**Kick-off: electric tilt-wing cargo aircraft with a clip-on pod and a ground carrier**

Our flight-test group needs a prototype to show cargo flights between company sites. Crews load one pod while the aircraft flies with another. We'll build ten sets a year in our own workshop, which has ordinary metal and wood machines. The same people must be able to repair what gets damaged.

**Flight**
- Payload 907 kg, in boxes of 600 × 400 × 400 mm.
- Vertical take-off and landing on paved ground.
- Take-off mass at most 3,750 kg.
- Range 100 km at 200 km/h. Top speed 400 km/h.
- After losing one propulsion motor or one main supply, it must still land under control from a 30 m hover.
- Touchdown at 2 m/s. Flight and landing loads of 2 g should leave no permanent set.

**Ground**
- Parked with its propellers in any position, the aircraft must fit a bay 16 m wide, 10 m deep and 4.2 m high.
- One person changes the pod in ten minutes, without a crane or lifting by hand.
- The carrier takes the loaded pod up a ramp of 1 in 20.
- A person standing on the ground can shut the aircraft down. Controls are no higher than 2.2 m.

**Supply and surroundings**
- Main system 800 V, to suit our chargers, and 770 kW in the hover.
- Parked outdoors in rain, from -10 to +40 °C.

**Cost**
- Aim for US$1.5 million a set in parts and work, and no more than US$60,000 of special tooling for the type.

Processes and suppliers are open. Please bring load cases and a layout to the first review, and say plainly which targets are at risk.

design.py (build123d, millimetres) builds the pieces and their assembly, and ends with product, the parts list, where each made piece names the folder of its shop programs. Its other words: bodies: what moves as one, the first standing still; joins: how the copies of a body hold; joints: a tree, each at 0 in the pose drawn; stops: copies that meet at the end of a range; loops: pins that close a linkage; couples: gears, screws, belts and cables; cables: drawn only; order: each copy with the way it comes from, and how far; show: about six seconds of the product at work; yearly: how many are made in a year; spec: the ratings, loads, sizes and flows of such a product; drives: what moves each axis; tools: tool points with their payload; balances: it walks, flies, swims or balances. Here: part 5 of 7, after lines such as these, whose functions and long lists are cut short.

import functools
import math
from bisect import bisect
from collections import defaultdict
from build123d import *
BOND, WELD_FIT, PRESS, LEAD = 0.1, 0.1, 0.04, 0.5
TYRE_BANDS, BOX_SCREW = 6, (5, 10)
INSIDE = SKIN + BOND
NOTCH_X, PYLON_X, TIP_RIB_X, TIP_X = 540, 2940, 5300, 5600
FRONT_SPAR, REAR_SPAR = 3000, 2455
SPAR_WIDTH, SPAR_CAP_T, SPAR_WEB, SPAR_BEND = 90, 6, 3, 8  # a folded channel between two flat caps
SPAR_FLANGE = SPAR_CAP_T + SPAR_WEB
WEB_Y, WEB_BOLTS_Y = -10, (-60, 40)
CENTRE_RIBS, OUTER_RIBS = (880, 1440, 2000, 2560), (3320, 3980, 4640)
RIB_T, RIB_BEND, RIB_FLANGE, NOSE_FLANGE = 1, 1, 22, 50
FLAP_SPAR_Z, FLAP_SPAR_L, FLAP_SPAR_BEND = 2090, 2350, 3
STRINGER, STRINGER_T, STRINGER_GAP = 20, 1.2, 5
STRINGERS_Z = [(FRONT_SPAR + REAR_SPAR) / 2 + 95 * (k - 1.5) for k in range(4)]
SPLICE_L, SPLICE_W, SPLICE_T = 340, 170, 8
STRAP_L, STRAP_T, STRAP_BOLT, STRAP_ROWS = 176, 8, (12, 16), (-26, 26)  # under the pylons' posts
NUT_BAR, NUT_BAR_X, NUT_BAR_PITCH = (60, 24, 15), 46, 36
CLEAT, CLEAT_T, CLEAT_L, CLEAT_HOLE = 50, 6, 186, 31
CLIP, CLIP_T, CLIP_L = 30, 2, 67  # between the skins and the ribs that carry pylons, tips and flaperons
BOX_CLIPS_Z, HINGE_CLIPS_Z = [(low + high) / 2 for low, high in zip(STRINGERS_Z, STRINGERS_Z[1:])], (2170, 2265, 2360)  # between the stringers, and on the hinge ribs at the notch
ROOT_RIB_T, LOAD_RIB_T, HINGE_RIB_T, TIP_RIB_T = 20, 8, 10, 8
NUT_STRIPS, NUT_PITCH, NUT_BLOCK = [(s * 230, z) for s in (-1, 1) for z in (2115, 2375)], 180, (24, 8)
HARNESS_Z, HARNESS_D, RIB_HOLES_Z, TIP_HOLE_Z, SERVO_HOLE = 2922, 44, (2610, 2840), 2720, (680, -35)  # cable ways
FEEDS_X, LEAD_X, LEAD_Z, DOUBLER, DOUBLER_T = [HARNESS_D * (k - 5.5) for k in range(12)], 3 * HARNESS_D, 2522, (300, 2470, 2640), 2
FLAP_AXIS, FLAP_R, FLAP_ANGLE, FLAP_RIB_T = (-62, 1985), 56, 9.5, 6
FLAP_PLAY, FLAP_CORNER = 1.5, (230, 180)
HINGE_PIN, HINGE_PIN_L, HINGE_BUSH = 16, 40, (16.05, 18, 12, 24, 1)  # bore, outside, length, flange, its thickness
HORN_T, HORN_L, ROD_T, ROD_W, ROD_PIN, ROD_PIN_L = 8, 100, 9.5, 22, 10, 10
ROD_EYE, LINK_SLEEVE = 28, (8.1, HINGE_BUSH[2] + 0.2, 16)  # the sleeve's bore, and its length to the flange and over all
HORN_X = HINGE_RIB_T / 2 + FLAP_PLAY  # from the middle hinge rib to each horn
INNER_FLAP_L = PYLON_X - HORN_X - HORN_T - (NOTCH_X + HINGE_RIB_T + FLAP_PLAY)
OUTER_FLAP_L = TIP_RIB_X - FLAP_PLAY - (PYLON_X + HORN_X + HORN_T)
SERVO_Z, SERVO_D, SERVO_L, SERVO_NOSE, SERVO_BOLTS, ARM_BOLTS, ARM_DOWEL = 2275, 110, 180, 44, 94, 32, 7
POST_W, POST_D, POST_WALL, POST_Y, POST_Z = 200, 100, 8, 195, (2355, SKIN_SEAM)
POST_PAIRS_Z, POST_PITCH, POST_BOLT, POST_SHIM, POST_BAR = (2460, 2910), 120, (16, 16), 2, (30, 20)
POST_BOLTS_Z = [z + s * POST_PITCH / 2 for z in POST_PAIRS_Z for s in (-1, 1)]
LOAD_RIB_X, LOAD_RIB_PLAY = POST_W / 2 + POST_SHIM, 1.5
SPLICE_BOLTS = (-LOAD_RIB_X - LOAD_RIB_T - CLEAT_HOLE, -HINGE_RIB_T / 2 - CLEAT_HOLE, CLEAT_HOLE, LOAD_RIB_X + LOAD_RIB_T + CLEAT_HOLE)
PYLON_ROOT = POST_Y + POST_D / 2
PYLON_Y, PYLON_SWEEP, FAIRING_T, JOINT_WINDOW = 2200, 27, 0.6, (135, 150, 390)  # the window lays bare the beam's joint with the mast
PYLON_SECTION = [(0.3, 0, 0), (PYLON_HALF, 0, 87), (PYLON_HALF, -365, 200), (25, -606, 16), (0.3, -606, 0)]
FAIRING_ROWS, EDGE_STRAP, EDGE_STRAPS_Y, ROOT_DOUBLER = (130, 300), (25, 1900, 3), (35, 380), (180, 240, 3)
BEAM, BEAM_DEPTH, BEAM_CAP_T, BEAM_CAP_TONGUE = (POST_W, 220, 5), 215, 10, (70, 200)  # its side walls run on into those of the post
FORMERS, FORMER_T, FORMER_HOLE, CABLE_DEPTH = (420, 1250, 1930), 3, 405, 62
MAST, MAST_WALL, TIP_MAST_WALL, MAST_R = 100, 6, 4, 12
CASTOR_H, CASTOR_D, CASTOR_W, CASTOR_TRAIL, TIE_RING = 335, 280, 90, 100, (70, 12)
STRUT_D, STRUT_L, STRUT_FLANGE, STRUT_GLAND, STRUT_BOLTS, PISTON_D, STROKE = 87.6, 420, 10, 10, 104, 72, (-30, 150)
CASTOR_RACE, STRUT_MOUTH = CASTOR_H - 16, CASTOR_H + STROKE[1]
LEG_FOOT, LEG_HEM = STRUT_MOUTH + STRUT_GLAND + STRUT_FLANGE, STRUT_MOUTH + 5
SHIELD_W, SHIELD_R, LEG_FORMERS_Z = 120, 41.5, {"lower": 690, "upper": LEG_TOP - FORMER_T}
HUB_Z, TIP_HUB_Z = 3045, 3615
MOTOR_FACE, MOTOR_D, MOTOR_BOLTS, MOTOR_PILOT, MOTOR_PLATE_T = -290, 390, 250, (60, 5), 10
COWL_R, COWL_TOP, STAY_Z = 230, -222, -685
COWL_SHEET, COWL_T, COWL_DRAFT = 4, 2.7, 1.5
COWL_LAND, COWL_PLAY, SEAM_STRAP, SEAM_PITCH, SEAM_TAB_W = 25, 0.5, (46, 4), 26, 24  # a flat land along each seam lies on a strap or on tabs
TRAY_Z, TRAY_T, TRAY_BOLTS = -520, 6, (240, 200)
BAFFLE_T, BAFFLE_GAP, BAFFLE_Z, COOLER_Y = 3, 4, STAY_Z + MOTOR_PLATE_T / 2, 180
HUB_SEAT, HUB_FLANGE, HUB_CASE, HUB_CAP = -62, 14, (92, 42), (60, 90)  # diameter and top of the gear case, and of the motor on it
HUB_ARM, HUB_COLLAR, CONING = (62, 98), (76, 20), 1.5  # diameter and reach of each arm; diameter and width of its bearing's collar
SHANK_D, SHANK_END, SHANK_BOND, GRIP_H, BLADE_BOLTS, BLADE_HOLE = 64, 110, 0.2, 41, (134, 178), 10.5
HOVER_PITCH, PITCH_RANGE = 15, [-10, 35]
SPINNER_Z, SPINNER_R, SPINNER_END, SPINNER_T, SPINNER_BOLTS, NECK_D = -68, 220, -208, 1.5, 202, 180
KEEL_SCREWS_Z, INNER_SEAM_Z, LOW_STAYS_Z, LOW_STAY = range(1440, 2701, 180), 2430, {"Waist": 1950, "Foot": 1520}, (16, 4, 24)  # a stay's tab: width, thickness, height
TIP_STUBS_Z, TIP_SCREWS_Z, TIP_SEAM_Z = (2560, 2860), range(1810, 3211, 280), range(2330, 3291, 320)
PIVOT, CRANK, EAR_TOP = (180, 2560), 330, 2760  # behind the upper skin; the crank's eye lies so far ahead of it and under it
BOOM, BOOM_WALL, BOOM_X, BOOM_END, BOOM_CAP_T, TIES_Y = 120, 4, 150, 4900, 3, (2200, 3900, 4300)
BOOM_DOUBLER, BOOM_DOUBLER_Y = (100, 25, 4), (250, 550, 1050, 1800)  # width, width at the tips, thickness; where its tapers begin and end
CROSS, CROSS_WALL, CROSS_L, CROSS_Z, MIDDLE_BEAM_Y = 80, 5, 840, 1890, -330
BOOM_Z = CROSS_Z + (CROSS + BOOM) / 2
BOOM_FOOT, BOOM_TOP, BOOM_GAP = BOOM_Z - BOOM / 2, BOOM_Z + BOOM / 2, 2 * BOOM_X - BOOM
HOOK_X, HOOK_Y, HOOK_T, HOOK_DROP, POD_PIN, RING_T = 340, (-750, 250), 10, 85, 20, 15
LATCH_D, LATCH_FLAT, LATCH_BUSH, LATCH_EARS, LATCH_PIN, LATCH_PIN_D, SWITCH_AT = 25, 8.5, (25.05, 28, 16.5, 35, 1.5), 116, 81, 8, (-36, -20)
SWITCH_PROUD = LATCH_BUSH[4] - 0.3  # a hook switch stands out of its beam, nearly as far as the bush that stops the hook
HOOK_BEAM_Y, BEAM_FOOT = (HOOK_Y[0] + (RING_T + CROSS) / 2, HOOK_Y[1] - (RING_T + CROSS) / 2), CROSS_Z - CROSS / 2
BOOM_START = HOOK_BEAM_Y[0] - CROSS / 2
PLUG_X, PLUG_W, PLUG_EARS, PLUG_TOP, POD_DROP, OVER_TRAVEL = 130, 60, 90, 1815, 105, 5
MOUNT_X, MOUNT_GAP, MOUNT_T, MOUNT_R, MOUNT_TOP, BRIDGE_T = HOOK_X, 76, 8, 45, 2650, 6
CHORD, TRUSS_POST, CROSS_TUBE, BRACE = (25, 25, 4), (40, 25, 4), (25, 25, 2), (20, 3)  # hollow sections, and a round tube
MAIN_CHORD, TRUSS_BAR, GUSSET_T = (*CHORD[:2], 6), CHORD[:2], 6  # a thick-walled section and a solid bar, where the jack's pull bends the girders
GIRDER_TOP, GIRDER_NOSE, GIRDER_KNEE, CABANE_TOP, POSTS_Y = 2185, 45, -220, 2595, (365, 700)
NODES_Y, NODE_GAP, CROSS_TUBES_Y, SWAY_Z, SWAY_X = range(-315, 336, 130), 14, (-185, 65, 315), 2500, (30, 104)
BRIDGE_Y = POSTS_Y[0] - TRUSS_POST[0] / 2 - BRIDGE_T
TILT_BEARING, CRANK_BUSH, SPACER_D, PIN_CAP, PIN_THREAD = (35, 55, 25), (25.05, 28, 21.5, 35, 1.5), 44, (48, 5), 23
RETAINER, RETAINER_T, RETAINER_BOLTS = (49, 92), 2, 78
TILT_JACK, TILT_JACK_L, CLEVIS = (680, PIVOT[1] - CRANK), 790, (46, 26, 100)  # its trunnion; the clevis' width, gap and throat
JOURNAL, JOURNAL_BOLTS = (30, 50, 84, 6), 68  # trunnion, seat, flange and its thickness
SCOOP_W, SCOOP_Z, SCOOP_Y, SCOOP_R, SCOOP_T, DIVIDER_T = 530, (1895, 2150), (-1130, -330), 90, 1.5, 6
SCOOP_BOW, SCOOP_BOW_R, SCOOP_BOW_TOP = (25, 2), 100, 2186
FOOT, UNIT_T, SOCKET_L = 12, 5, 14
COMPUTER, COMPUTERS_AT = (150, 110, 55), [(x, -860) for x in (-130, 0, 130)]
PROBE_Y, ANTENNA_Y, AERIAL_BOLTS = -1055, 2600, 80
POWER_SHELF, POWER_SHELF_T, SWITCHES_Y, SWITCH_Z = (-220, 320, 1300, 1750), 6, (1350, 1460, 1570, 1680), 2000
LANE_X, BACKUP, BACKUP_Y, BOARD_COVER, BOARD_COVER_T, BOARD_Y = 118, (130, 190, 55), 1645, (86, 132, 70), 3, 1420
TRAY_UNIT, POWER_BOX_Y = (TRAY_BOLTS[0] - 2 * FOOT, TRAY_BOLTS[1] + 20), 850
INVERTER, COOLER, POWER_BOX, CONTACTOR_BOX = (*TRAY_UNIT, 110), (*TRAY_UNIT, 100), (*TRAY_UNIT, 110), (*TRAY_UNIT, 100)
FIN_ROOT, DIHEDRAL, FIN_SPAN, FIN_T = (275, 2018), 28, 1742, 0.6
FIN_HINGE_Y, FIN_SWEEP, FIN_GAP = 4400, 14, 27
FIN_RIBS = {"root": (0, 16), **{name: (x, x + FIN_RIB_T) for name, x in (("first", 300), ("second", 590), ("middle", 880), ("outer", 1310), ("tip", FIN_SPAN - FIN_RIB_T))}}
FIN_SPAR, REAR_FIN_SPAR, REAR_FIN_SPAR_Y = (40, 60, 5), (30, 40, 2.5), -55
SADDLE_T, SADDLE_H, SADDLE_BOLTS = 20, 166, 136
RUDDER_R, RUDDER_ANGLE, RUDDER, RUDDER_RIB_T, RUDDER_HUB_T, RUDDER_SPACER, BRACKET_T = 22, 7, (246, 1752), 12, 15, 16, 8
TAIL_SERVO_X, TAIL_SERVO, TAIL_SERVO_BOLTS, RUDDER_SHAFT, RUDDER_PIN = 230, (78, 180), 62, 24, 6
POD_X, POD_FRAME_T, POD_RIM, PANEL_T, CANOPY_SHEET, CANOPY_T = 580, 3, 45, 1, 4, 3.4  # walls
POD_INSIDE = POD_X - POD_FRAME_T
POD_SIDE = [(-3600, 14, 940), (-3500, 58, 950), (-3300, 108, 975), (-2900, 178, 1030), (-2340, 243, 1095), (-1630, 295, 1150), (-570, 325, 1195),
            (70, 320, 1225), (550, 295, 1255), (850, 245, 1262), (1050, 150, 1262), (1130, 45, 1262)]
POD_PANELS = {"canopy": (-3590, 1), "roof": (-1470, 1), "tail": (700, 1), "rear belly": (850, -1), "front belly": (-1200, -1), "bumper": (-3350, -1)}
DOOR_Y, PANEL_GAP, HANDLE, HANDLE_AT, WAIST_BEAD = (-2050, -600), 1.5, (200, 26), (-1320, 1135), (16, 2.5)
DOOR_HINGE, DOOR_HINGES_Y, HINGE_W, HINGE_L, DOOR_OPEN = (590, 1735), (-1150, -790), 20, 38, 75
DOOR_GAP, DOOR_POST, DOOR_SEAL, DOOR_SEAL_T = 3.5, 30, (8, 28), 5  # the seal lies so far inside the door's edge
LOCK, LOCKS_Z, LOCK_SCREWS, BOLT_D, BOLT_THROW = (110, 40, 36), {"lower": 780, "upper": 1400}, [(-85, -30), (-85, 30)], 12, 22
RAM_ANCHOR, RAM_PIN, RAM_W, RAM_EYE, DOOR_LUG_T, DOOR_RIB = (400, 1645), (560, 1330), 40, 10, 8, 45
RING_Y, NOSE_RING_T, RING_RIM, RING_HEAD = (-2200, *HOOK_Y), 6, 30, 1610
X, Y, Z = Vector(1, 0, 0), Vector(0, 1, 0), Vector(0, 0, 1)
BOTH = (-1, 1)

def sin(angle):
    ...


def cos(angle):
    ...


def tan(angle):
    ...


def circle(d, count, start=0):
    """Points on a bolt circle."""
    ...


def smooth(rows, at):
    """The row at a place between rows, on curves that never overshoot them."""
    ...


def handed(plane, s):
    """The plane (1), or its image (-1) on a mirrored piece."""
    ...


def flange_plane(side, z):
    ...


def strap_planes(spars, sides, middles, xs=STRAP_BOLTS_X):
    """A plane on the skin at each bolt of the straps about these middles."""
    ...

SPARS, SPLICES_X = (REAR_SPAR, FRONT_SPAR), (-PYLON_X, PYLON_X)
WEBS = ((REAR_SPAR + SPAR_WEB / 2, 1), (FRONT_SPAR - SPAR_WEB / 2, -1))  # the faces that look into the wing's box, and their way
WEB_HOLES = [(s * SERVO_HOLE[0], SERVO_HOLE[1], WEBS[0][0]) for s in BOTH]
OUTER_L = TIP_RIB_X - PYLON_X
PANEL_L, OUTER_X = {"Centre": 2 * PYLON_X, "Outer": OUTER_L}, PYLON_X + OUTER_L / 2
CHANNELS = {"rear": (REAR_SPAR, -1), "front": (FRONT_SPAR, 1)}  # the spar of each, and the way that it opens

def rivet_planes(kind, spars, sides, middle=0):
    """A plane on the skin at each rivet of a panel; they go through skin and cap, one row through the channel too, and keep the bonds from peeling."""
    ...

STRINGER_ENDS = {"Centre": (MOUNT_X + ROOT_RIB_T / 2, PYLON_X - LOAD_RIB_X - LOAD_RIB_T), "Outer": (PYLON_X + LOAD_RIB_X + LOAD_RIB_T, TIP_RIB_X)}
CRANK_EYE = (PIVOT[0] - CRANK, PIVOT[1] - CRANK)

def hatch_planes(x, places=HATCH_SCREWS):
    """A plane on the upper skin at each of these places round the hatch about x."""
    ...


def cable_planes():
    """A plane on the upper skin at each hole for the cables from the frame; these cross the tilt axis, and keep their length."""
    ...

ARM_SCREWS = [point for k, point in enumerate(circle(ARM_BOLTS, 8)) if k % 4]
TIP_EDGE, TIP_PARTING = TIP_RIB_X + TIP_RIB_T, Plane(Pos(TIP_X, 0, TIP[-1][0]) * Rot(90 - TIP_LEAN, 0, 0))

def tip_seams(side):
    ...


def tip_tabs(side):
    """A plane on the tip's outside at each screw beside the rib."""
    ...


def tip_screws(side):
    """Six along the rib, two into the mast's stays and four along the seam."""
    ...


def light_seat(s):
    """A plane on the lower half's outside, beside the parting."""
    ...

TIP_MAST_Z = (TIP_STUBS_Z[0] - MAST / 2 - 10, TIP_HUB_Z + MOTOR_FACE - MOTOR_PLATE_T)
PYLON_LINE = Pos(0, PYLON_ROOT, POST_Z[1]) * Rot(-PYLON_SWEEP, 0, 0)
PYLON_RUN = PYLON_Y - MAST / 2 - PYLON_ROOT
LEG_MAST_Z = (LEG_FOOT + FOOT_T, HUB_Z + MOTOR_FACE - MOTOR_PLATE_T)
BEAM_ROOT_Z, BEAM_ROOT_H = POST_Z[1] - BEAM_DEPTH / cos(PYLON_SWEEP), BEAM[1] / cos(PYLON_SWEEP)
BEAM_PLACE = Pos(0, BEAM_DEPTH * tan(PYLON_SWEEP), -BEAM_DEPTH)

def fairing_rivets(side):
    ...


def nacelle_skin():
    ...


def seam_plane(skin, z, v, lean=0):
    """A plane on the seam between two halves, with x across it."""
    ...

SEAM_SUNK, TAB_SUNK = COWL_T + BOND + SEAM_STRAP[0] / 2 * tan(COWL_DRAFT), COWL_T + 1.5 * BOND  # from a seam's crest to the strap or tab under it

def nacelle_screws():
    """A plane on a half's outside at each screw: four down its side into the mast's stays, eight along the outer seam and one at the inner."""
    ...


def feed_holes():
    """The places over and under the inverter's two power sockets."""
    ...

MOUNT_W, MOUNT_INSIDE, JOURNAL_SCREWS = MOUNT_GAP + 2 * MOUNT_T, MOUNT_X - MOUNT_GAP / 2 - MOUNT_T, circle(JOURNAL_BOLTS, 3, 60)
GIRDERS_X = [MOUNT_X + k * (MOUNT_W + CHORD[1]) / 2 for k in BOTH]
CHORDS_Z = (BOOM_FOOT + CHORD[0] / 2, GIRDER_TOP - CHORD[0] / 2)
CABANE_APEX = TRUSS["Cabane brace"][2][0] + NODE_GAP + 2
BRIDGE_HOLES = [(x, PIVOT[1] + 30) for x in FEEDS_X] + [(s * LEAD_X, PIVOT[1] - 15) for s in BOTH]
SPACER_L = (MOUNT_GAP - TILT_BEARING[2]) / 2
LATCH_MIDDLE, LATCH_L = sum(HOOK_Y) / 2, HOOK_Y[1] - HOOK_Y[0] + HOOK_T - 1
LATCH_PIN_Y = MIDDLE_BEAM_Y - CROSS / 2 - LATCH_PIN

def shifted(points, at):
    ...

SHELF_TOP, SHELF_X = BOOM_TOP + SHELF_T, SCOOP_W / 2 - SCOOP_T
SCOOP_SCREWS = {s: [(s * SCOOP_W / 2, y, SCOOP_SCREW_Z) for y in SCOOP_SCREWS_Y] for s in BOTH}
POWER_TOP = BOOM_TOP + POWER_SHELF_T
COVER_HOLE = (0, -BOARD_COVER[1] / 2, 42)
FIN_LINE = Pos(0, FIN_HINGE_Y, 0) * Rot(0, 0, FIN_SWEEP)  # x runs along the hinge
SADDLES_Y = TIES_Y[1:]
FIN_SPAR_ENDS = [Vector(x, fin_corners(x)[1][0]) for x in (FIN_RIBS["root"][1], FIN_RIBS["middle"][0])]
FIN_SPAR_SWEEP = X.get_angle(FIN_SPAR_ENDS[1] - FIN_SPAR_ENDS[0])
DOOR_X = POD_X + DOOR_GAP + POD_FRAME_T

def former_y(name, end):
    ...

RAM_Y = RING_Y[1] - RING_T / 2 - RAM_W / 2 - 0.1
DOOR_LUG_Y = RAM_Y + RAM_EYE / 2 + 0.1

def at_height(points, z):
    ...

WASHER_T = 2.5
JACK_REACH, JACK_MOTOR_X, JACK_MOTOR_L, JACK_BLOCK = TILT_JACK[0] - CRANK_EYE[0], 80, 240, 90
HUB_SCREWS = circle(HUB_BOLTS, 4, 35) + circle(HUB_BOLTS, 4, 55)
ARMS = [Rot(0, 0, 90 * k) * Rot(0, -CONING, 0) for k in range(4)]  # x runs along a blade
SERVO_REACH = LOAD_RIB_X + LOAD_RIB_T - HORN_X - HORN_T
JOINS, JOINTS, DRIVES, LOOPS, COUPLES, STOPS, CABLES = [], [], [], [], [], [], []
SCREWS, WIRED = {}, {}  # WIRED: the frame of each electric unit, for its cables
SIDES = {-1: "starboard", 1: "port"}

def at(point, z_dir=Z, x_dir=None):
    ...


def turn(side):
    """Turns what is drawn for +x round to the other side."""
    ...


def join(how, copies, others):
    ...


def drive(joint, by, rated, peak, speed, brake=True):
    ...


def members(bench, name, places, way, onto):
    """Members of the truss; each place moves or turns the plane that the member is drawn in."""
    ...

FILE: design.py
def girder(bench, lugs):
    """It is welded flat in a jig. lugs is the side that they lie on. Gives what the rest of the frame is welded to."""
    here, over = [Location()], Rot(0, 180, 0)
    lower = members(bench, "Lower chord", here, Z, [])
    posts = members(bench, "Girder post", [Pos(y, 0) for y in POSTS_Y], Z, lower)
    upper = members(bench, "Upper chord", here, Z, posts)
    members(bench, "Nose chord", here, Z, members(bench, "Nose post", here, Z, lower) + upper)
    members(bench, "Girder brace", [Pos(y, 0) for y in NODES_Y[::2]] + [Pos(y, 0) * over for y in NODES_Y[2::2]], Z, lower + upper)
    diagonal = members(bench, "Rear diagonal", here, Z, lower + upper)
    post = members(bench, "Cabane post", here, Z, upper)
    head = members(bench, "Cabane head", here, Z, post)
    braces = members(bench, "Cabane brace", [*here, Pos(2 * CABANE_APEX, 0) * over], Z, upper + head)
    bench.put("Girder gusset", Pos(POSTS_Y[0], 0, lugs * (CHORD[1] + GUSSET_T) / 2), Z * (60 * lugs), weld=lower + upper + posts[:1] + diagonal + post + braces[:1])
    beside = Pos(0, 0, lugs * (CHORD[1] + MOUNT_T) / 2)
    bench.put("Jack lug", beside, Z * (60 * lugs), weld=upper + diagonal + posts[1:] + braces[1:])
    return lower, upper, post, bench.put("Pivot lug", beside, Z * (60 * lugs), weld=post + head + braces)


def truss(bench, beams, booms):
    inner = []
    for s in BOTH:
        pair = []
        for k, x in zip(BOTH, GIRDERS_X):
            group = bench.within(at((s * x, 0, 0), X, Y)).aside(f"{SIDES[s]} {'inner' if k < 0 else 'outer'} girder")
            pair.append(girder(group, -s * k))
            bench.take(group, Z * 100)
            join("weld", pair[-1][0], beams)
        members(bench, "Girder tie", [Pos(s * MOUNT_X, CROSS_TUBES_Y[0], CHORDS_Z[1])], Z, pair[0][1] + pair[1][1])
        inner.append(pair[0])
    _, chords, posts, lugs = (a + b for a, b in zip(*inner))
    tubes = members(bench, "Cross tube", [Pos(0, y, CHORDS_Z[1]) for y in CROSS_TUBES_Y], Z, chords)
    for k, y in enumerate(CROSS_TUBES_Y[:-1]):
        members(bench, "Plan brace", [Pos(0, y, CHORDS_Z[1]) * Rot(0, angle, 0) for angle in (0, 180)], Z, tubes[k:k + 2])
    top = members(bench, "Cross tube", [Pos(0, POSTS_Y[0], SWAY_Z)], -Y, posts)
    for s, boom in zip(BOTH, booms):
        members(bench, "Sway brace", [Pos(s * BOOM_X, POSTS_Y[0]) * turn(k) * Rot(90, 0, 0) for k in BOTH], Y, [boom, *top])
    bridge = bench.put("Cable bridge", Pos(0, BRIDGE_Y, 0), Z * 150, weld=posts + lugs)
    for s, lug in zip(BOTH, lugs):
        bench.put("Mount gusset", at((s * MOUNT_INSIDE, BRIDGE_Y, PIVOT[1] - 35), Z * s, X * s), Z * 150, weld=[lug, *bridge])


def centre_frame(bench):
    booms = bench.put("Boom", [at((s * BOOM_X, (BOOM_START + BOOM_END) / 2, BOOM_Z), Y, X) for s in BOTH])
    front = bench.put("Front beam", Pos(0, HOOK_BEAM_Y[0], CROSS_Z), Z * -100, weld=booms)
    middle = bench.put("Middle beam", Pos(0, MIDDLE_BEAM_Y, CROSS_Z), Z * -100, weld=booms)
    rear = bench.put("Rear beam", Pos(0, HOOK_BEAM_Y[1], CROSS_Z) * turn(-1), Z * -100, weld=booms)
    bench.put("Boom tie", [at((0, y, BOOM_Z), X, Y) for y in TIES_Y], Z * 150, weld=booms)
    last = bench.put("Jack beam", Pos(0, TILT_JACK[0], CROSS_Z), Z * -100, weld=booms)
    truss(bench, front + middle + rear + last, booms)
    for s, boom in zip(BOTH, booms):
        bench.put("Unit tray", Pos(s * LANE_X, POWER_BOX_Y, BOOM_TOP) * Rot(0, 0, 90), Z * 100, weld=[boom])
        bench.put("Boom cap", at((s * BOOM_X, BOOM_END, BOOM_Z), Y, X), Y * 50, weld=[boom])
        bench.put("Fin saddle", [Pos(0, y, 0) * turn(s) * FIN_PLACE for y in SADDLES_Y], (X * s + Z) * 100, weld=[boom])
    bench.put("Scoop bow", Pos(0, SCOOP_Y[1] + SCOOP_BOW[0] / 2, 0), Z * 300, weld=middle)
    bench.put("Avionics shelf", Location(), Z * 150, weld=booms)
    bench.put("Power shelf", Location(), Z * 150, weld=booms)
    inside = BOOM / 2 - BOOM_WALL - BOND - BOOM_DOUBLER[2] / 2
    for s, boom in zip(BOTH, booms):
        for k in BOTH:
            bench.put("Boom doubler", Pos(s * BOOM_X, 0, BOOM_Z + k * inside), Z * (-20 * k), Y * (BOOM_START - BOOM_DOUBLER_Y[-1] - 20), glue=[boom])
    return front, rear


def tilt_drive(bench):
    """The wing hangs on two pins, and a jack under each pulls its crank aft. The fuselage's weight keeps both jacks in tension."""
    bench.joint("tilt", "frame", (0, *PIVOT), X, [0, 90], moves="wing")
    for s in BOTH:
        name, out = f"{SIDES[s]} jack", X * s
        pivot, trunnion, eye = (Vector(s * MOUNT_X, *p) for p in (PIVOT, TILT_JACK, CRANK_EYE))
        bench.put("Tilt spacer", [at(pivot + out * (k * (MOUNT_GAP - SPACER_L) / 2 + SPACER_L / 2), -out) for k in BOTH], Y * 400)
        bench.put("Tilt pin", at(pivot + out * (MOUNT_W / 2), out), out * 100)
        bench.put("Pin cap", at(pivot - out * (MOUNT_W / 2), -out), out * -30)
        bench.screws(10, 25, [pivot - out * (MOUNT_W / 2 + PIN_CAP[1])], out)
        jack = WIRED[name] = bench.within(at(trunnion, -Y, X), name)
        parts = jack.unit([("Tilt jack case", name), ("Tilt jack rod", f"{name} rod")], Location(), Z * -(JACK_REACH + 100))
        for k in BOTH:
            side = bench.within(at(trunnion + X * (k * MOUNT_W / 2), X * k, Y))
            side.put("Trunnion bush", Location(), Z * 30)
            side.screws(6, 12, at_height(JOURNAL_SCREWS, JOURNAL[3]), -Z)
        rod = bench.within(at(eye, out), f"{name} rod")
        rod.put("Crank pin", at((0, 0, -CLEVIS[0] / 2), -Z), Z * -60)
        rod.put("Large washer", Pos(0, 0, CLEVIS[0] / 2), Z * 30)
        rod.screws(10, 20, [(0, 0, CLEVIS[0] / 2 + WASHER_T)], -Z)
        bench.joint(name, "frame", trunnion, X)
        bench.joint(rod.body, name, eye, Y, [0, 2 * CRANK], "slide")
        bench.loop(rod.body, "wing", eye, X)
    drive("tilt", parts, 19000, 28000, 7)  # both jacks give this together at their shortest lever, but only one can be named


def latches(bench, beams):
    for s in BOTH:
        name, axis = f"{SIDES[s]} latch", Vector(s * HOOK_X, 0, CROSS_Z)
        bench.joint(name, "frame", axis, Y * -s, [0, 60])
        for k, y, beam in zip(BOTH, HOOK_BEAM_Y, beams):
            face = axis + Y * (y + k * CROSS / 2)
            bench.put("Latch bush", at(face, Y * k), Y * (30 * k), press=beam)
            bench.put("Hook switch", at(face + Vector(s * SWITCH_AT[0], k * SWITCH_PROUD, SWITCH_AT[1]), Y * k), Y * (50 * k))
        seat = bench.within(at(axis + Y * (MIDDLE_BEAM_Y - CROSS / 2), -Y, X))
        motor = seat.unit([("Latch motor case", "frame"), ("Latch motor hub", name)], Location(), Y * -150)
        seat.screws(10, 25, at_height(circle(LATCH_EARS, 2), 8), -Z, 8 + CROSS_WALL, then=[Z * 120, Y * -150], nut_then=[X * (200 * s)])
        drive(name, motor, 120, 240, 30)
        shaft = bench.put("Latch shaft", at(axis + Y * LATCH_MIDDLE, Y, X * s), Y * -(LATCH_L + 50), body=name)
        bench.put("Latch pin", at(axis + Vector(-20 * s, LATCH_PIN_Y, 0), X * s), X * (60 * s), body=name, press=shaft)
        for k, y in zip(BOTH, HOOK_Y):
            bench.put("Hook", Pos(axis + Y * y) * turn(s), Y * (30 * k), body=name)
            bench.put("Large washer", at(axis + Y * (y + k * HOOK_T / 2), Y * k), Y * (20 * k), body=name)
            bench.screws(10, 20, [axis + Y * (y + k * (HOOK_T / 2 + WASHER_T))], Y * -k, body=name)
    bench.put("Guide cone", [Pos(0, y, BEAM_FOOT) for y in HOOK_BEAM_Y], Z * -100)
    bench.put("Pin cap", [Pos(0, y, BOOM_FOOT) for y in HOOK_BEAM_Y], Y * -100)
    bench.screws(10, 25, [(0, y, BOOM_FOOT + PIN_CAP[1]) for y in HOOK_BEAM_Y], -Z, then=[Z * 150])
    for s in BOTH:
        bench.put("Power plug", Pos(s * PLUG_X, HOOK_BEAM_Y[1], 0), Z * -50)
        bench.screws(5, 10, at_height(shifted(circle(PLUG_EARS, 2), (s * PLUG_X, HOOK_BEAM_Y[1])), BEAM_FOOT - UNIT_T), Z)

def avionics(bench):
    WIRED["computers"] = [bench.box("Flight computer", COMPUTER, Pos(*place, SHELF_TOP) * Rot(0, 0, 90)) for place in COMPUTERS_AT]
    bench.fittings(("Stop button", "Key switch", "Master switch", "Charging socket"), [(POWER_SHELF[1], y, SWITCH_Z) for y in SWITCHES_Y], X, POWER_SHELF_T)
    for s in BOTH:
        WIRED["power box", s] = bench.box("Distribution box", POWER_BOX, Pos(s * LANE_X, POWER_BOX_Y, BOOM_TOP + TRAY_T) * Rot(0, 0, 90))
        WIRED["backup", s] = bench.box("Backup battery", BACKUP, Pos(s * LANE_X, BACKUP_Y, POWER_TOP) * Rot(0, 0, 90))
        WIRED["board", s] = bench.board(Pos(s * LANE_X, BOARD_Y, POWER_TOP) * Rot(0, 0, -90))
        bench.box("Board cover", BOARD_COVER, Pos(s * LANE_X, BOARD_Y, POWER_TOP)).grommets(BOARD_COVER_T, [COVER_HOLE], -Y)
        for piece, point in (("Air data probe", (COMPUTERS_AT[1 + s][0], PROBE_Y, SHELF_TOP)), ("Antenna", (s * BOOM_X, ANTENNA_Y, BOOM_TOP))):
            bench.put(piece, Pos(*point), Z * 50)
            bench.screws(5, 10, at_height(shifted(circle(AERIAL_BOLTS, 2), point), point[2] + UNIT_T), -Z)
    bench.grommets(BRIDGE_T, [(x, BRIDGE_Y + BRIDGE_T, z) for x, z in BRIDGE_HOLES], Y)
    scoop = bench.aside("scoop")
    shell = scoop.put("Scoop", Location())
    scoop.put("Scoop divider", Pos(0, SCOOP_Y[0], SCOOP_Z[0] + SCOOP_T), Y * -80, weld=shell)
    bench.take(scoop, Y * -900)
    for s in BOTH:
        bench.screws(5, 8, SCOOP_SCREWS[s], X * -s, button=True)


FIN_PLACE = Pos(FIN_ROOT[0], 0, FIN_ROOT[1]) * Rot(0, -DIHEDRAL, 0)


def fin(bench, s):
    bench = bench.within(Pos(s * FIN_ROOT[0], 0, FIN_ROOT[1]) * Rot(0, -90 + s * (90 - DIHEDRAL), 0))
    name, frame = f"{SIDES[s]} ruddervator", bench.aside(f"{SIDES[s]} fin")
    line, along = frame.within(FIN_LINE), Plane(FIN_LINE).x_dir
    root = frame.put("Fin root rib", Location())
    spar = frame.put("Fin spar", Pos(FIN_SPAR_ENDS[0]) * Rot(0, 0, FIN_SPAR_SWEEP), Z * 100, weld=root)
    ribs = [frame.put(f"Fin {rib} rib", Pos(FIN_RIBS[rib][0], 0, 0), FIN_SPAR_ENDS[1] - FIN_SPAR_ENDS[0], weld=spar)[0] for rib in ("first", "second", "middle")]
    rear = line.put("Rear fin spar", Pos((FIN_RIBS["root"][1] + REAR_FIN_SPAR_Y * sin(FIN_SWEEP)) / cos(FIN_SWEEP), REAR_FIN_SPAR_Y, 0), (X + Y) * 70, weld=root + ribs)
    ribs += frame.put("Fin outer rib", Pos(FIN_RIBS["outer"][0], 0, 0), Y * -100, weld=rear)
    tip = frame.put("Fin tip rib", Pos(FIN_RIBS["tip"][0], 0, 0), X * 50, weld=rear)
    line.put("Servo bracket", Pos(TAIL_SERVO_X, 0, 0), Y * 50, weld=rear)
    end = RUDDER[1] + RUDDER_SPACER + 1.5
    bracket = line.put("Rudder bracket", Pos(end, 0, 0), Y * 50, weld=rear)
    frame.put("Fin skin", Location(), along * 1900, glue=root + ribs + tip + rear)
    servo = WIRED["tail servo", s] = line.within(at((TAIL_SERVO_X, 0, 0), X, Y))
    drive(name, servo.unit([("Tail servo case", "frame"), ("Tail servo output", name)], Location(), Z * -33, X * 100), 150, 250, 60)
    servo.screws(6, 20, at_height(circle(TAIL_SERVO_BOLTS, 4, 45), BRACKET_T), -Z)
    rudder = line.within(Rot(90, 0, 0)).aside(name, name)
    skin = rudder.put("Rudder skin", Pos(RUDDER[0], 0, 0))
    rudder.put("Rudder rib", Pos(sum(RUDDER) / 2, 0, 0), X * 900, glue=skin)
    hub = rudder.put("Rudder root rib", Pos(RUDDER[0], 0, 0), X * -50, glue=skin)
    rib = rudder.put("Rudder rib", Pos(RUDDER[1] - RUDDER_RIB_T, 0, 0), X * 50, glue=skin)
    rudder.put("Hinge bush", at((RUDDER[1], 0, 0), X), X * 30, press=rib)
    line.take(rudder, X * (RUDDER_HUB_T + 0.5), Y * 150)
    line.put("Rudder pin", Pos(RUDDER[0] + RUDDER_HUB_T / 2, 0, -20), Z * 50, body=name, press=hub)
    line.put("Rudder spacer", at((end - RUDDER_SPACER, 0, 0), X), Y * 200)
    line.put("Hinge pin", at((end + BRACKET_T - HINGE_PIN_L, 0, 0), X), X * 60, press=bracket)
    line.joint(name, "frame", (RUDDER[0], 0, 0), X, [-25, 25])
    bench.take(frame, X * 100)
    bench.screws(10, 30, [(FIN_RIBS["root"][1], y, k * SADDLE_BOLTS / 2) for y in SADDLES_Y for k in BOTH], -X)


def spar(bench, kind, x, name, *moves):
    """It is bonded on the table. Gives its channel and its two caps."""
    group = bench.within(Pos(x, 0, 0)).aside(f"{bench.name} {name} spar")
    channel = group.put(f"{kind} {name} channel", Location())
    caps = [group.put(f"{kind} spar cap", flange_plane(side, CHANNELS[name][0]).offset(-INSIDE - SPAR_CAP_T / 2).location, Y * (50 * side), glue=channel)[0] for side in BOTH]
    bench.take(group, *moves)
    return channel[0], caps


def wing_panel(bench, kind, x, ribs, flap_spars):
    """Spars and ribs, bonded in the jig. Gives what the lower (-1), nose (0) and upper (1) skins are bonded to, and the pieces of each spar."""
    (rear, rear_caps), roots = spar(bench, kind, x, "rear"), []
    for s in () if x else BOTH:
        roots += bench.put("Root rib", Pos(s * MOUNT_X, 0, 0), X * (s * PYLON_X), glue=[rear])
    places = [Pos(rib - RIB_FLANGE / 2, 0, 0) for rib in ribs]
    held = bench.put("Middle rib", places, Z * 100, glue=[rear]) + roots
    front, front_caps = spar(bench, kind, x, "front", Z * 100)
    join("glue", [front], held)
    for s, root in zip(BOTH, roots):
        root_fittings(bench.within(Pos(s * MOUNT_X, 0, 0)), root, (rear, front))
    noses = bench.put("Nose rib", places, Z * 100, glue=[front])
    for centre in flap_spars:
        tails = bench.put("Tail rib", [p for p in places if abs(p.position.X - centre) < FLAP_SPAR_L / 2], Z * -100, glue=[rear])
        held += bench.put("Flap spar", Pos(centre, 0, 0), Z * -100, glue=tails)
    seats = {side: [*held, rear_caps[side > 0], front_caps[side > 0]] for side in BOTH}
    return {**seats, 0: front_caps + noses}, ((rear, rear_caps), (front, front_caps))


def root_fittings(bench, rib, spars):
    """A root rib's cleats, which are bonded and bolted, and its bearings."""
    face = ROOT_RIB_T / 2
    for (z, up), spar in zip(WEBS, spars):
        for out in BOTH:
            cleat(bench, out * face, out, z, up, glue=[rib, spar])
        past_flange = [Z * (60 * up), Y * -300]
        bench.screws(10, 45, [(face + CLEAT_T, y, z + up * CLEAT_HOLE) for y in WEB_BOLTS_Y], -X, ROOT_RIB_T + 2 * CLEAT_T, then=past_flange, nut_then=past_flange)
    _, outer = bench.unit([("Tilt bearing inner", "frame"), ("Tilt bearing outer", "wing")], at((0, *PIVOT), X), X * 50)
    join("press", [outer], [rib])
    bench.put("Crank bush", at((face, *CRANK_EYE), X), X * 50, press=[rib])


def load_rib(bench, s, k):
    """The inner (-1) or outer (1) load rib of a pylon, with the servo of that flaperon."""
    name, out = f"{SIDES[s]} {'inner' if k < 0 else 'outer'}", X * (s * k)
    group, middle = bench.aside(f"{name} load rib"), Vector(s * PYLON_X, FLAP_AXIS[0], SERVO_Z)
    rib = group.put("Load rib", Pos(X * (s * PYLON_X) + out * (LOAD_RIB_X + LOAD_RIB_T / 2)))
    servo = group.within(at(middle + out * (LOAD_RIB_X + LOAD_RIB_T), -out, Y))
    drive(f"{name} flaperon", servo.unit([("Servo case", "wing"), ("Servo output", f"{name} arm")], Location(), Z * -120), 300, 500, 60)
    servo.screws(8, 20, at_height(circle(SERVO_BOLTS, 4, 45), LOAD_RIB_T), -Z)
    group.put("Servo arm", Pos(middle + out * (HORN_X + HORN_T / 2)), out * -30, body=f"{name} arm")
    servo.screws(6, 16, at_height(ARM_SCREWS, SERVO_REACH + HORN_T), -Z, body=f"{name} arm")
    bench.take(group, out * -300)
    return rib


def flaperon(bench, s, k):
    name = f"{SIDES[s]} {'inner' if k < 0 else 'outer'} flaperon"
    group = bench.within(Pos(0, *FLAP_AXIS) * Rot(-FLAP_ANGLE, 0, 0)).aside(name, name)
    flap, horn = group.within(turn(s)), PYLON_X + k * (HORN_X + HORN_T)
    start, length = (horn - INNER_FLAP_L, INNER_FLAP_L) if k < 0 else (horn, OUTER_FLAP_L)
    skin = flap.put("Inner flaperon skin" if k < 0 else "Outer flaperon skin", Pos(start, 0, 0))
    first, last = start + (FLAP_CORNER[0] + 20) * (k < 0), start + length - FLAP_RIB_T
    ribs = flap.put("Flaperon rib", [Pos(first + (last - first) * n / 4, 0, 0) for n in range(5)], X * (length + 50), glue=skin)
    far = flap.put("Short flaperon rib", Pos(start, 0, 0), X * -50, glue=skin) if k < 0 else ribs[-1:]
    lever = group.put("Horn", Pos(s * (horn - k * HORN_T / 2), 0, 0), X * (-50 * s * k), glue=[ribs[-1 if k < 0 else 0]])
    flap.put("Hinge bush", at((horn - k * HORN_T, 0, 0), X * -k), X * (-30 * k), press=lever)
    flap.put("Hinge bush", at((horn + k * length, 0, 0), X * k), X * (30 * k), press=far)
    bench.joint(name, "wing", (s * horn, *FLAP_AXIS), X, [-25, 25])
    return group


def push_rod(bench, s, k):
    name, out = f"{SIDES[s]} {'inner' if k < 0 else 'outer'}", X * (s * k)
    top, bottom = (Vector(s * PYLON_X, FLAP_AXIS[0] - HORN_L, z) + out * (HORN_X + HORN_T) for z in (SERVO_Z, FLAP_AXIS[1]))
    link, face = bench.aside(f"{name} rod", f"{name} rod"), (LINK_SLEEVE[1] - HINGE_BUSH[2]) / 2 + HINGE_BUSH[4]
    rod = link.put("Push rod", Pos((top + bottom) / 2 + out * (face + ROD_T / 2)))
    link.put("Hinge bush", [at(point + out * face, -out) for point in (top, bottom)], out * -30, press=rod)
    bench.take(link, Y * -100)
    for point, body in ((top, "arm"), (bottom, "flaperon")):
        bench.put("Link sleeve", at(point, out), out * 20, body=f"{name} {body}")
        bench.screws(8, 25, [point + out * LINK_SLEEVE[2]], -out, body=f"{name} {body}")
    bench.joint(f"{name} arm", "wing", top + Y * HORN_L, X)
    bench.joint(f"{name} rod", f"{name} arm", top, X)
    bench.loop(f"{name} rod", f"{name} flaperon", bottom, X)


def cleat(bench, x, out, z, up, under=SPAR_WEB, **joins):
    """A cleat in the corner at x and z, whose legs run out and up; its first leg is bolted to the spar. Gives the step that bolts a rib to the second."""
    bench.put("Cleat", at((x, WEB_Y, z), Z * up, X * out), Z * (80 * up), **joins)
    bench.screws(10, 30, [(x + out * CLEAT_HOLE, y, z + up * CLEAT_T) for y in WEB_BOLTS_Y], Z * -up, CLEAT_T + under, then=[Z * (60 * up)], nut_then=[Z * (-60 * up)])
    points, away = [(x + out * CLEAT_T, y, z + up * CLEAT_HOLE) for y in WEB_BOLTS_Y], [Z * (60 * up)]
    return lambda t, inside=True: bench.screws(10, 30, points, X * -out, CLEAT_T + t, then=away, nut_then=away * inside)


def motor_mount(bench, mast, trays):
    """What is welded to the top of a mast; the frame's origin is the propeller's middle."""
    bench.put("Motor plate", Pos(0, 0, MOTOR_FACE), Z * 50, weld=mast)
    for s in trays:
        bench.put("Unit tray", tray_place(s, 0), Y * (50 * s), weld=mast)


def tray_place(s, rise=TRAY_T):
    return at((0, s * (MAST / 2 + rise), TRAY_Z), Y * s, Z)


def tip_mount(bench, s):
    group = bench.aside(f"{SIDES[s]} tip mount")
    mast = group.put("Tip mast", Pos(s * TIP_X, 0, TIP_MAST_Z[0]))
    top = group.within(Pos(s * TIP_X, 0, TIP_HUB_Z) * turn(-1))
    top.put("Tip stay", Pos(0, 0, STAY_Z) * Rot(0, 0, 90), Z * 450, weld=mast)
    motor_mount(top, mast, BOTH)
    stubs = group.put("Tip stub", [at((s * TIP_EDGE, 0, z), X * s, Y) for z in TIP_STUBS_Z], X * (-50 * s), weld=mast)
    rib = group.put("Tip rib", Pos(s * (TIP_RIB_X + TIP_RIB_T / 2), 0, 0), X * (-50 * s), weld=stubs)
    group.put("Nut block", [handed(tab, s).offset(-COWL_T - COWL_PLAY).location for k in BOTH for tab in tip_tabs(k)], X * (50 * s), weld=rib)
    bench.take(group, X * (100 * s))
    return rib


def load_rib_cleats(bench, s, k):
    """The same bolts hold the splice plates' ends."""
    for z, up in WEBS:
        cleat(bench, s * (PYLON_X + k * (LOAD_RIB_X + LOAD_RIB_T)), s * k, z + up * SPLICE_T, up, SPAR_WEB + SPLICE_T)(LOAD_RIB_T)


def shear_clips(bench, rib, x, out, seats, heights=BOX_CLIPS_Z):
    """They stand out from the rib's face at x, and are added to the seats of both skins."""
    for side in BOTH:
        ends = [[flange_plane(side, z + k * CLIP_L / 2).offset(-INSIDE).origin + X * x for k in BOTH] for z in heights]
        seats[side] += bench.put("Shear clip", [at((a + b) / 2, X.cross(b - a) * side, X * out) for a, b in ends], X * (50 * out), glue=rib)


def wing(bench):
    low = REAR_SPAR - SPAR_WEB / 2
    pin = lambda x, s, rib: bench.put("Hinge pin", at((x - s * HINGE_PIN_L / 2, *FLAP_AXIS), X * s), X * (60 * s), press=rib)
    middle = (NOTCH_X + HINGE_RIB_T + PYLON_X - HINGE_RIB_T / 2) / 2
    skins = {"Centre": (wing_panel(bench, "Centre", 0, [s * x for s in BOTH for x in CENTRE_RIBS], (-middle, middle)), 0)}
    bench.grommets(SPAR_WEB, [Vector(p) - Z * SPAR_WEB for p in WEB_HOLES], -Z)
    for s in BOTH:
        bolt = cleat(bench, s * (NOTCH_X + HINGE_RIB_T), s, low, -1)
        root = bench.put("Hinge rib", Pos(s * (NOTCH_X + HINGE_RIB_T / 2), 0, 0), Z * -100)
        bolt(HINGE_RIB_T)
        shear_clips(bench, root, s * (NOTCH_X + HINGE_RIB_T), s, skins["Centre"][0][0], HINGE_CLIPS_Z)
        load_ribs = {-1: load_rib(bench, s, -1)}
        for z, up in WEBS:
            bench.put("Splice plate", at((s * PYLON_X, WEB_Y, z), Z * up, X * s), X * (300 * s))
        load_rib_cleats(bench, s, -1)
        splice = lambda z, up, x: bench.screws(10, 30, [(s * (PYLON_X + x), y, z - up * SPAR_WEB) for y in WEB_BOLTS_Y], Z * up, SPAR_WEB + SPLICE_T, then=[Z * (-60 * up)], nut_then=[Z * (60 * up)])
        splice(*WEBS[1], SPLICE_BOLTS[1])
        bolt = cleat(bench, s * (PYLON_X - HINGE_RIB_T / 2), -s, low, -1, SPAR_WEB + SPLICE_T)
        rib = bench.put("Hinge rib", Pos(s * PYLON_X, 0, 0), X * (300 * s))
        bolt(HINGE_RIB_T)
        bench.take(flaperon(bench, s, -1), Z * -200)
        pin(s * (NOTCH_X + HINGE_PIN_L / 2 - 2), -s, root)
        pin(s * PYLON_X, s, rib)
        name, x = SIDES[s].capitalize(), s * OUTER_X
        panel = bench.aside(f"{SIDES[s]} outer panel")
        skins[name] = (wing_panel(panel, "Outer", x, [s * x for x in OUTER_RIBS], [x + s * HINGE_RIB_T / 4]), x)
        load_ribs[1] = load_rib(panel, s, 1)
        bench.take(panel, X * (300 * s))
        load_rib_cleats(bench, s, 1)
        for z, up in WEBS:
            splice(z, up, SPLICE_BOLTS[2])
        for k, owner in ((-1, "Centre"), (1, name)):
            seats, spars = skins[owner][0]
            shear_clips(bench, load_ribs[k], s * (PYLON_X + k * (LOAD_RIB_X + LOAD_RIB_T)), s * k, seats)
            for (z, way), (channel, caps) in zip(CHANNELS.values(), spars):
                for plane in strap_planes([z], BOTH, [s * PYLON_X], [s * k * NUT_BAR_X]):
                    away, seat = plane.y_dir * math.copysign(32, (plane.origin.Z - z) * plane.y_dir.Z), [channel]
                    if away.Z * way < 0:
                        seat = bench.put("Strap packing", plane.offset(-INSIDE - SPAR_FLANGE).location, away, glue=[caps[plane.z_dir.Y > 0]])
                    bench.put("Strap nut bar", plane.offset(-INSIDE - SPAR_FLANGE - NUT_BAR[2]).location, away, glue=seat)
        bench.take(flaperon(bench, s, 1), X * (30 * s), Z * -200)
        bolts = [cleat(bench, s * TIP_RIB_X, -s, z, up) for z, up in WEBS]
        rib = tip_mount(bench, s)
        for bolt in bolts:
            bolt(TIP_RIB_T, False)
        shear_clips(bench, rib, s * TIP_RIB_X, -s, skins[name][0][0])
        pin(s * (TIP_EDGE - HINGE_PIN_L / 2 + 2), s, rib)
    return skins


def stiffened_skin(bench, name, side, x, frame):
    """The lower (-1) or upper (1) skin of a panel, with what is bonded to it on the table."""
    name, kind, hands = f"{name} {'lower' if side < 0 else 'upper'} skin", "Outer" if x else "Centre", [s for s in BOTH if s * x >= 0]
    group = bench.aside(name)
    skin = group.put(name, Location())
    places = [flange_plane(side, z).location * Pos(s * sum(STRINGER_ENDS[kind]) / 2, STRINGER / 2, -INSIDE) * Rot(180, 0, 0) for s in hands for z in STRINGERS_Z]
    group.put(f"{kind} stringer", places, Y * (-50 * side), glue=skin)
    if side > 0:
        strips = [p for s in hands for p in hatch_planes(s * PYLON_X, NUT_STRIPS) if abs(p.origin.X - x) < (OUTER_L / 2 if x else PYLON_X)]
        group.put("Nut strip", [p.offset(-INSIDE).location for p in strips], Y * -30, glue=skin)
    if side > 0 and not x:
        group.put("Cable doubler", Location(), Y * 30, glue=skin)
        for plane in cable_planes():
            group.grommets(round(INSIDE + DOUBLER_T), [plane.offset(BOND + DOUBLER_T).origin], plane.z_dir)
    bench.take(group, Y * (300 * side))
    join("glue", skin, frame)


def wing_skins(bench, skins):
    for name, ((seats, spars), x) in skins.items():
        for side in BOTH:
            stiffened_skin(bench, name, side, x, seats[side])
        bench.put(f"{name} nose skin", Pos(x, 0, 0), Z * 400, glue=seats[0])
        for (z, opening), (channel, caps) in zip(CHANNELS.values(), spars):
            for side, cap in zip(BOTH, caps):
                planes = rivet_planes("Outer" if x else "Centre", [z], [side], x)
                for piece, way, behind in (("Spar rivet", opening, channel), ("Cap rivet", -opening, cap)):
                    bench.rivets(piece, [plane for plane in planes if (plane.origin.Z - z) * way > 0], [behind])
    for side in BOTH:
        for z in SPARS:
            plane = flange_plane(side, z)
            bench.put("Flange strap", [plane.location * Pos(x, 0) for x in SPLICES_X], plane.z_dir * 50)
            bench.fit_bolts(STRAP_BOLT, [p.offset(STRAP_T).origin for p in strap_planes([z], [side], SPLICES_X)], -plane.z_dir)
    for s in BOTH:
        for k in BOTH:
            push_rod(bench, s, k)
        bench.put("Servo hatch", Pos(s * PYLON_X, 0, 0), Y * 200)
        bench.cover_screws([p.offset(INSIDE) for p in hatch_planes(s * PYLON_X)])


def bearing_retainers(bench):
    """They follow the upper skin, whose slots would not pass them."""
    for s in BOTH:
        for k in BOTH:
            face = bench.within(at((s * MOUNT_X + k * ROOT_RIB_T / 2, *PIVOT), X * k, Y))
            face.put("Bearing retainer", Location(), Z * 10, X * 150)
            face.screws(5, 10, at_height(circle(RETAINER_BOLTS, 4, 45), RETAINER_T), -Z, button=True, then=[X * 150])


def power_unit(bench, name, hand, phase, cooler):
    """Motor, inverter and cooler, about the propeller's middle; the cooler's place lies toward +y."""
    bench.joint(name, "wing", (0, 0, 0), Z * hand)
    stator, rotor = bench.lay("Motor stator", [Location()]), bench.lay("Motor rotor", [Rot(0, 0, phase)], name)
    drive(name, bench.step(stator + rotor, [Z * 100]), 1200, 1750, 9000, False)
    for s in BOTH:
        bench.screws(10, 25, at_height([p for p in circle(MOTOR_BOLTS, 8, 22.5) if p[0] * s > 0], MOTOR_FACE - MOTOR_PLATE_T), Z, then=[X * (150 * s)])
    WIRED[name] = bench, bench.box("Inverter", INVERTER, tray_place(-1)), bench.box("Cooler", COOLER, cooler, Plane(cooler).z_dir * BOX_SCREW[1], Y * 200)


def propeller(bench, name, hand, phase):
    bench = bench.within(Rot(0, 0, phase), name)
    bench.put("Spinner", Location(), Z * 200)
    bench.screws(6, 12, at_height(circle(SPINNER_BOLTS, 4, 45), SPINNER_Z + SPINNER_T), -Z, button=True)
    hub = bench.lay("Pitch hub", [Location()])
    blades = [bench.within(arm * Rot(hand * HOVER_PITCH, 0, 0), f"{name} blade {k + 1}" if k else f"{name} pitch") for k, arm in enumerate(ARMS)]
    grips = [blade.lay("Blade grip", [Location()])[0] for blade in blades]
    bench.step(hub + grips, [Z * 100])
    bench.screws(10, 35, at_height(HUB_SCREWS, HUB_SEAT + HUB_FLANGE), -Z)
    drive(blades[0].body, hub + grips[:1], 400, 700, 10)  # all four blades together
    for k, (blade, grip) in enumerate(zip(blades, grips)):
        way = "Anticlockwise" if hand > 0 else "Clockwise"
        wood = blade.put(f"{way} blade", Location(), X * 100, glue=[grip])
        blade.put(f"{way} boot", Location(), Y * (60 * hand), glue=wood)
        blade.screws(10, 100, [(r, 0, GRIP_H) for r in BLADE_BOLTS], -Z, 2 * GRIP_H, nut_then=[Y * (70 * hand), Z * 150])
        blade.joint(blade.body, name, (HUB_ARM[1], 0, 0), X * hand, None if k else PITCH_RANGE)
        if k:
            COUPLES.append({"follows": blade.body, "drive": blades[k - 1].body, "ratio": 1, "between": [grip, grips[k - 1]], "unit": True})


def nacelle(bench, name):
    """Strap and tab are bonded into the left half; both halves are screwed to them and to the mast's stays."""
    left = bench.aside(f"{name} nacelle half")
    half, seam = left.put("Left nacelle", Location()), seam_plane(nacelle_skin(), INNER_SEAM_Z, 4)
    left.put("Seam strap", Location(), X * 50, glue=half)
    left.put("Seam tab", seam.offset(-TAB_SUNK).location, X * 50, glue=half)
    bench.take(left, X * -300)
    bench.cowl_screws(nacelle_screws(), -1)
    bench.put("Right nacelle", Location(), X * 300)
    bench.cowl_screws(nacelle_screws(), 1)


def pylon(bench, s, end, hand, phase, swivel):
    """The front (-1) or rear (1) pylon on one side, with its leg and its propulsion unit."""
    name = f"{SIDES[s]} {'front' if end < 0 else 'rear'}"
    bench = bench.within(Pos(s * PYLON_X, 0, 0) * turn(end))
    group = bench.aside(f"{name} pylon")
    line, leg = group.within(PYLON_LINE), group.within(Pos(0, PYLON_Y, 0)).aside(f"{name} leg")
    post = group.put("Pylon post", Pos(0, POST_Y, 0))
    for k in BOTH:
        group.put("Post diaphragm", Pos(0, POST_Y, BEAM_ROOT_Z + k * BEAM_ROOT_H / 2), Z * (350 * k), weld=post)
    beam = line.put("Pylon beam", BEAM_PLACE, Y * 100, weld=post)
    for k in BOTH:
        depth = BEAM_DEPTH - k * (BEAM[1] + ROOT_DOUBLER[2]) / 2
        line.put("Root doubler", Pos(0, (depth + ROOT_DOUBLER[2] / 2) * tan(PYLON_SWEEP), -depth), Y * 100, weld=beam + post)
    run = PYLON_RUN - BEAM_CAP_T
    cap = group.put("Beam cap", Pos(0, PYLON_ROOT + run, BEAM_ROOT_Z - run * tan(PYLON_SWEEP)), Y * 50, weld=beam)
    formers = [name for side, up in (("Upper", 50), ("Lower", -50)) for name in line.put(f"{side} pylon former", [Pos(0, y, 0) for y in FORMERS], Z * up, weld=beam)]
    sunk = FAIRING_T + BOND + EDGE_STRAP[2] / 2
    straps = line.put("Edge strap", Pos(0, EDGE_STRAPS_Y[0], -sunk), Z * 50, weld=formers[:3])
    straps += line.put("Edge strap", Pos(0, EDGE_STRAPS_Y[1], PYLON_SECTION[-1][1] + sunk), Z * -50, weld=formers[3:])
    mast = leg.put("Leg mast", Pos(0, 0, LEG_MAST_Z[0]))
    rings = [leg.put(piece, Pos(0, 0, LEG_FORMERS_Z[place]), Z * -900, weld=mast)[0] for piece, place in (("Leg former", "upper"), ("Lower leg former", "lower"))]
    leg.put("Leg foot", Pos(0, 0, LEG_FOOT), Z * -50, weld=mast)
    for place in LOW_STAYS_Z:
        leg.put(f"{place} stay", Location(), Y * 100, weld=mast)
    leg.put("Cowl stay", Pos(0, 0, HUB_Z + STAY_Z), Z * 450, weld=mast)
    head = leg.within(Pos(0, 0, HUB_Z) * turn(-1))
    head.put("Baffle", Pos(0, 0, BAFFLE_Z), Z * 450, weld=mast)
    motor_mount(head, mast, [-1])
    group.take(leg, Y * 300)
    join("weld", mast, cap)
    for k in BOTH:
        group.grommets(POST_WALL, [(j * HARNESS_D / 2, POST_Y + k * POST_D / 2, HARNESS_Z) for j in BOTH], Y * k)
        group.put("Post nut bar", [at((j * (POST_W / 2 - POST_WALL), POST_Y, POST_PAIRS_Z[k > 0]), X * -j, Z) for j in BOTH], Z * (200 * k), glue=post)
    for k, side in ((-1, "Left"), (1, "Right")):
        line.put(f"{side} pylon fairing", Location(), X * (200 * k), glue=beam + straps + formers)
        line.rivets("Fairing rivet", fairing_rivets(k), beam)
    bench.take(group, Y * 200)
    for k in BOTH:
        for up, z in zip(BOTH, POST_PAIRS_Z):
            bench.put("Post shim", at((k * POST_W / 2, POST_Y, z), X * k, Z), Z * (200 * up))
        bench.fit_bolts(POST_BOLT, [(k * (LOAD_RIB_X + LOAD_RIB_T), POST_Y, z) for z in POST_BOLTS_Z], X * -k)
    strut, axle = bench.within(Pos(0, PYLON_Y, 0) * turn(end)), (0, CASTOR_TRAIL, CASTOR_D / 2)
    foot, sliding = strut.within(Rot(0, 0, swivel)), strut.lay("Castor stem", [Location()], f"{name} strut") + strut.lay("Strut cylinder", [Location()])
    foot.step(sliding + foot.lay("Castor fork", [Location()], f"{name} swivel") + foot.lay("Castor wheel", [at(axle, X)], f"{name} castor"), [Z * -(STRUT_L + 10)])
    for k in BOTH:
        strut.screws(8, 25, at_height([p for p in circle(STRUT_BOLTS, 4, 45) if p[0] * k > 0], LEG_FOOT - STRUT_FLANGE), Z, then=[X * (150 * k)])
        strut.put("Strut shield", Pos(0, 0, CASTOR_RACE + 1) * turn(k), X * (150 * k), body=f"{name} strut", glue=sliding[:1])
        strut.put("Leg fairing", turn(k), X * (150 * k), glue=rings)
    strut.joint(f"{name} strut", "wing", (0, 0, STRUT_MOUTH), Z, list(STROKE), "slide", holds_by=sliding)  # its own gas holds the standing aircraft at this height
    STOPS.extend({"joint": f"{name} strut", "at": stop, "between": sliding} for stop in STROKE)
    foot.joint(f"{name} swivel", f"{name} strut", (0, 0, CASTOR_RACE), Z, holds_by="hand")  # it trails freely, and its pedal locks it when parked
    foot.joint(f"{name} castor", f"{name} swivel", axle, X)
    top = bench.within(Pos(0, PYLON_Y, HUB_Z) * turn(-1))
    top.grommets(BAFFLE_T, at_height(feed_holes(), BAFFLE_Z + BAFFLE_T), Z)
    power_unit(top, f"{name} propeller", hand, phase, Pos(0, COOLER_Y, BAFFLE_Z + BAFFLE_T))
    nacelle(bench.within(Pos(0, PYLON_Y, 0)), name)
    propeller(top, f"{name} propeller", hand, phase)


def wing_tip(bench, s, hand, phase):
    name, top = f"{SIDES[s]} tip propeller", bench.within(Pos(s * TIP_X, 0, TIP_HUB_Z) * turn(-1))
    power_unit(top, name, hand, phase, tray_place(1))
    lower = bench.aside(f"{SIDES[s]} tip half")
    half = lower.put(f"{SIDES[s].capitalize()} lower tip", Location())
    lower.put("Seam tab", [handed(seam, s).offset(-TAB_SUNK).location for seam in tip_seams(-1)], Y * 50, glue=half)
    lower.fittings(["Position light"], [light_seat(s).offset(BOND).origin], light_seat(s).z_dir, COWL_T + 0.6)
    bench.take(lower, Y * -400)
    bench.cowl_screws(tip_screws(-1), s)
    bench.put(f"{SIDES[s].capitalize()} upper tip", Location(), Y * 400)
    bench.cowl_screws(tip_screws(1), s)
    propeller(top, name, hand, phase)


def by_door(y, rise):
    """The way out of the pod through the port door's opening."""
    return Z * rise, Y * ((DOOR_Y[0] + RING_Y[1]) / 2 - y), X * 1500


def by_canopy(y):
    """The way out of the pod while the canopy is not yet in."""
    return Y * (POD_PANELS["roof"][0] - 200 - y), Z * 1000

def door(bench, s, frame):
    """Its ram holds it open; when it is shut, two bolts hold its front edge."""
    name, out = f"{SIDES[s]} door", X * s
    hinges, post = [Vector(s * DOOR_HINGE[0], y, DOOR_HINGE[1]) for y in DOOR_HINGES_Y], DOOR_Y[0] + DOOR_POST
    bench.put("Door seal", Pos(out * (POD_X + DOOR_SEAL_T / 2)), out * 400, glue=frame)
    anchor, pin = (Vector(s * x, RAM_Y, z) for x, z in (RAM_ANCHOR, RAM_PIN))
    ram = bench.unit([("Door ram case", f"{name} ram"), ("Door ram rod", f"{name} rod")], at(anchor, pin - anchor, Y), Vector(0, -150, -80), out * 600)
    WIRED["ram", s] = bench.within(at(anchor, pin - anchor, Y), f"{name} ram")
    bench.put("Long shoulder screw", at(anchor + Y * (RAM_W / 2 + 0.1), -Y), Y * -70)
    leaf = bench.aside(name, name)
    rim = leaf.put("Door frame", Pos(s * (DOOR_X - POD_FRAME_T / 2), 0, 0))
    leaf.put("Door lug", Pos(s * RAM_PIN[0], DOOR_LUG_Y + DOOR_LUG_T / 2, RAM_PIN[1]) * turn(s), out * -50, weld=rim)
    leaf.put("Door strike", [Pos(s * (POD_INSIDE - LOCK[2] / 2), post + DOOR_LUG_T, z) * turn(s) for z in LOCKS_Z.values()], out * -50, weld=rim)
    leaf.put("Door rib", Pos(s * DOOR_X, DOOR_LUG_Y + DOOR_LUG_T / 2, 0) * turn(s), out * 50, weld=rim)
    leaf.put("Door knuckle", [at(axis + Y, Y, X) for axis in hinges], Z * 50, weld=rim)
    formers = [leaf.put(f"{end} door former", Pos(0, former_y("door", k), 0) * turn(s), out * 50, weld=rim)[0] for k, end in zip(BOTH, ("Front", "Rear"))]
    skin = leaf.put(name.capitalize(), Location(), out * 400, weld=rim + formers)
    bulge = [POD_X + smooth(POD_SIDE, HANDLE_AT[0] + k * HANDLE[0] / 2)[0] for k in BOTH]
    lean = math.degrees(math.atan2(bulge[0] - bulge[1], HANDLE[0]))
    leaf.within(Pos(s * (sum(bulge) / 2 + 2), *HANDLE_AT) * Rot(0, 0, s * lean) * turn(s)).put("Door pull", Location(), X * 60, glue=skin)
    bench.take(leaf, out * 400)
    bench.put("Long shoulder screw", [at(axis, Y) for axis in hinges], Y * 60)
    bench.put("Shoulder screw", at((pin.X, DOOR_LUG_Y, pin.Z), -Y), Y * -60, out * -300, *by_canopy(RAM_Y), body=name)
    bolts = {f"{name} {height} bolt": z for height, z in LOCKS_Z.items()}
    for bolt, z in bolts.items():
        lock = WIRED[bolt] = bench.within(at((s * POD_INSIDE, post, z), -out, Y))
        drive(bolt, lock.unit([("Door lock", "pod"), ("Door bolt", bolt)], Location(), X * -50, Z * 120), 500, 700, 20)
        bench.screws(5, 10, [lock.point(p) for p in at_height(LOCK_SCREWS, UNIT_T)], out, then=[out * -100, Z * 1200])
        lock.joint(bolt, "pod", (0, 0, LOCK[2] / 2), -X, [0, BOLT_THROW], "slide")
    bench.joint(name, "pod", hinges[1], Y * -s, [0, DOOR_OPEN], after=dict.fromkeys(bolts, BOLT_THROW))
    bench.joint(f"{name} ram", "pod", anchor, Y)
    bench.joint(f"{name} rod", f"{name} ram", pin, (pin - anchor).normalized(), [0, 230], "slide")
    bench.loop(f"{name} rod", name, pin, Y)
    drive(name, ram, 200, 280, 10)  # at the ram's shortest lever, with the door open
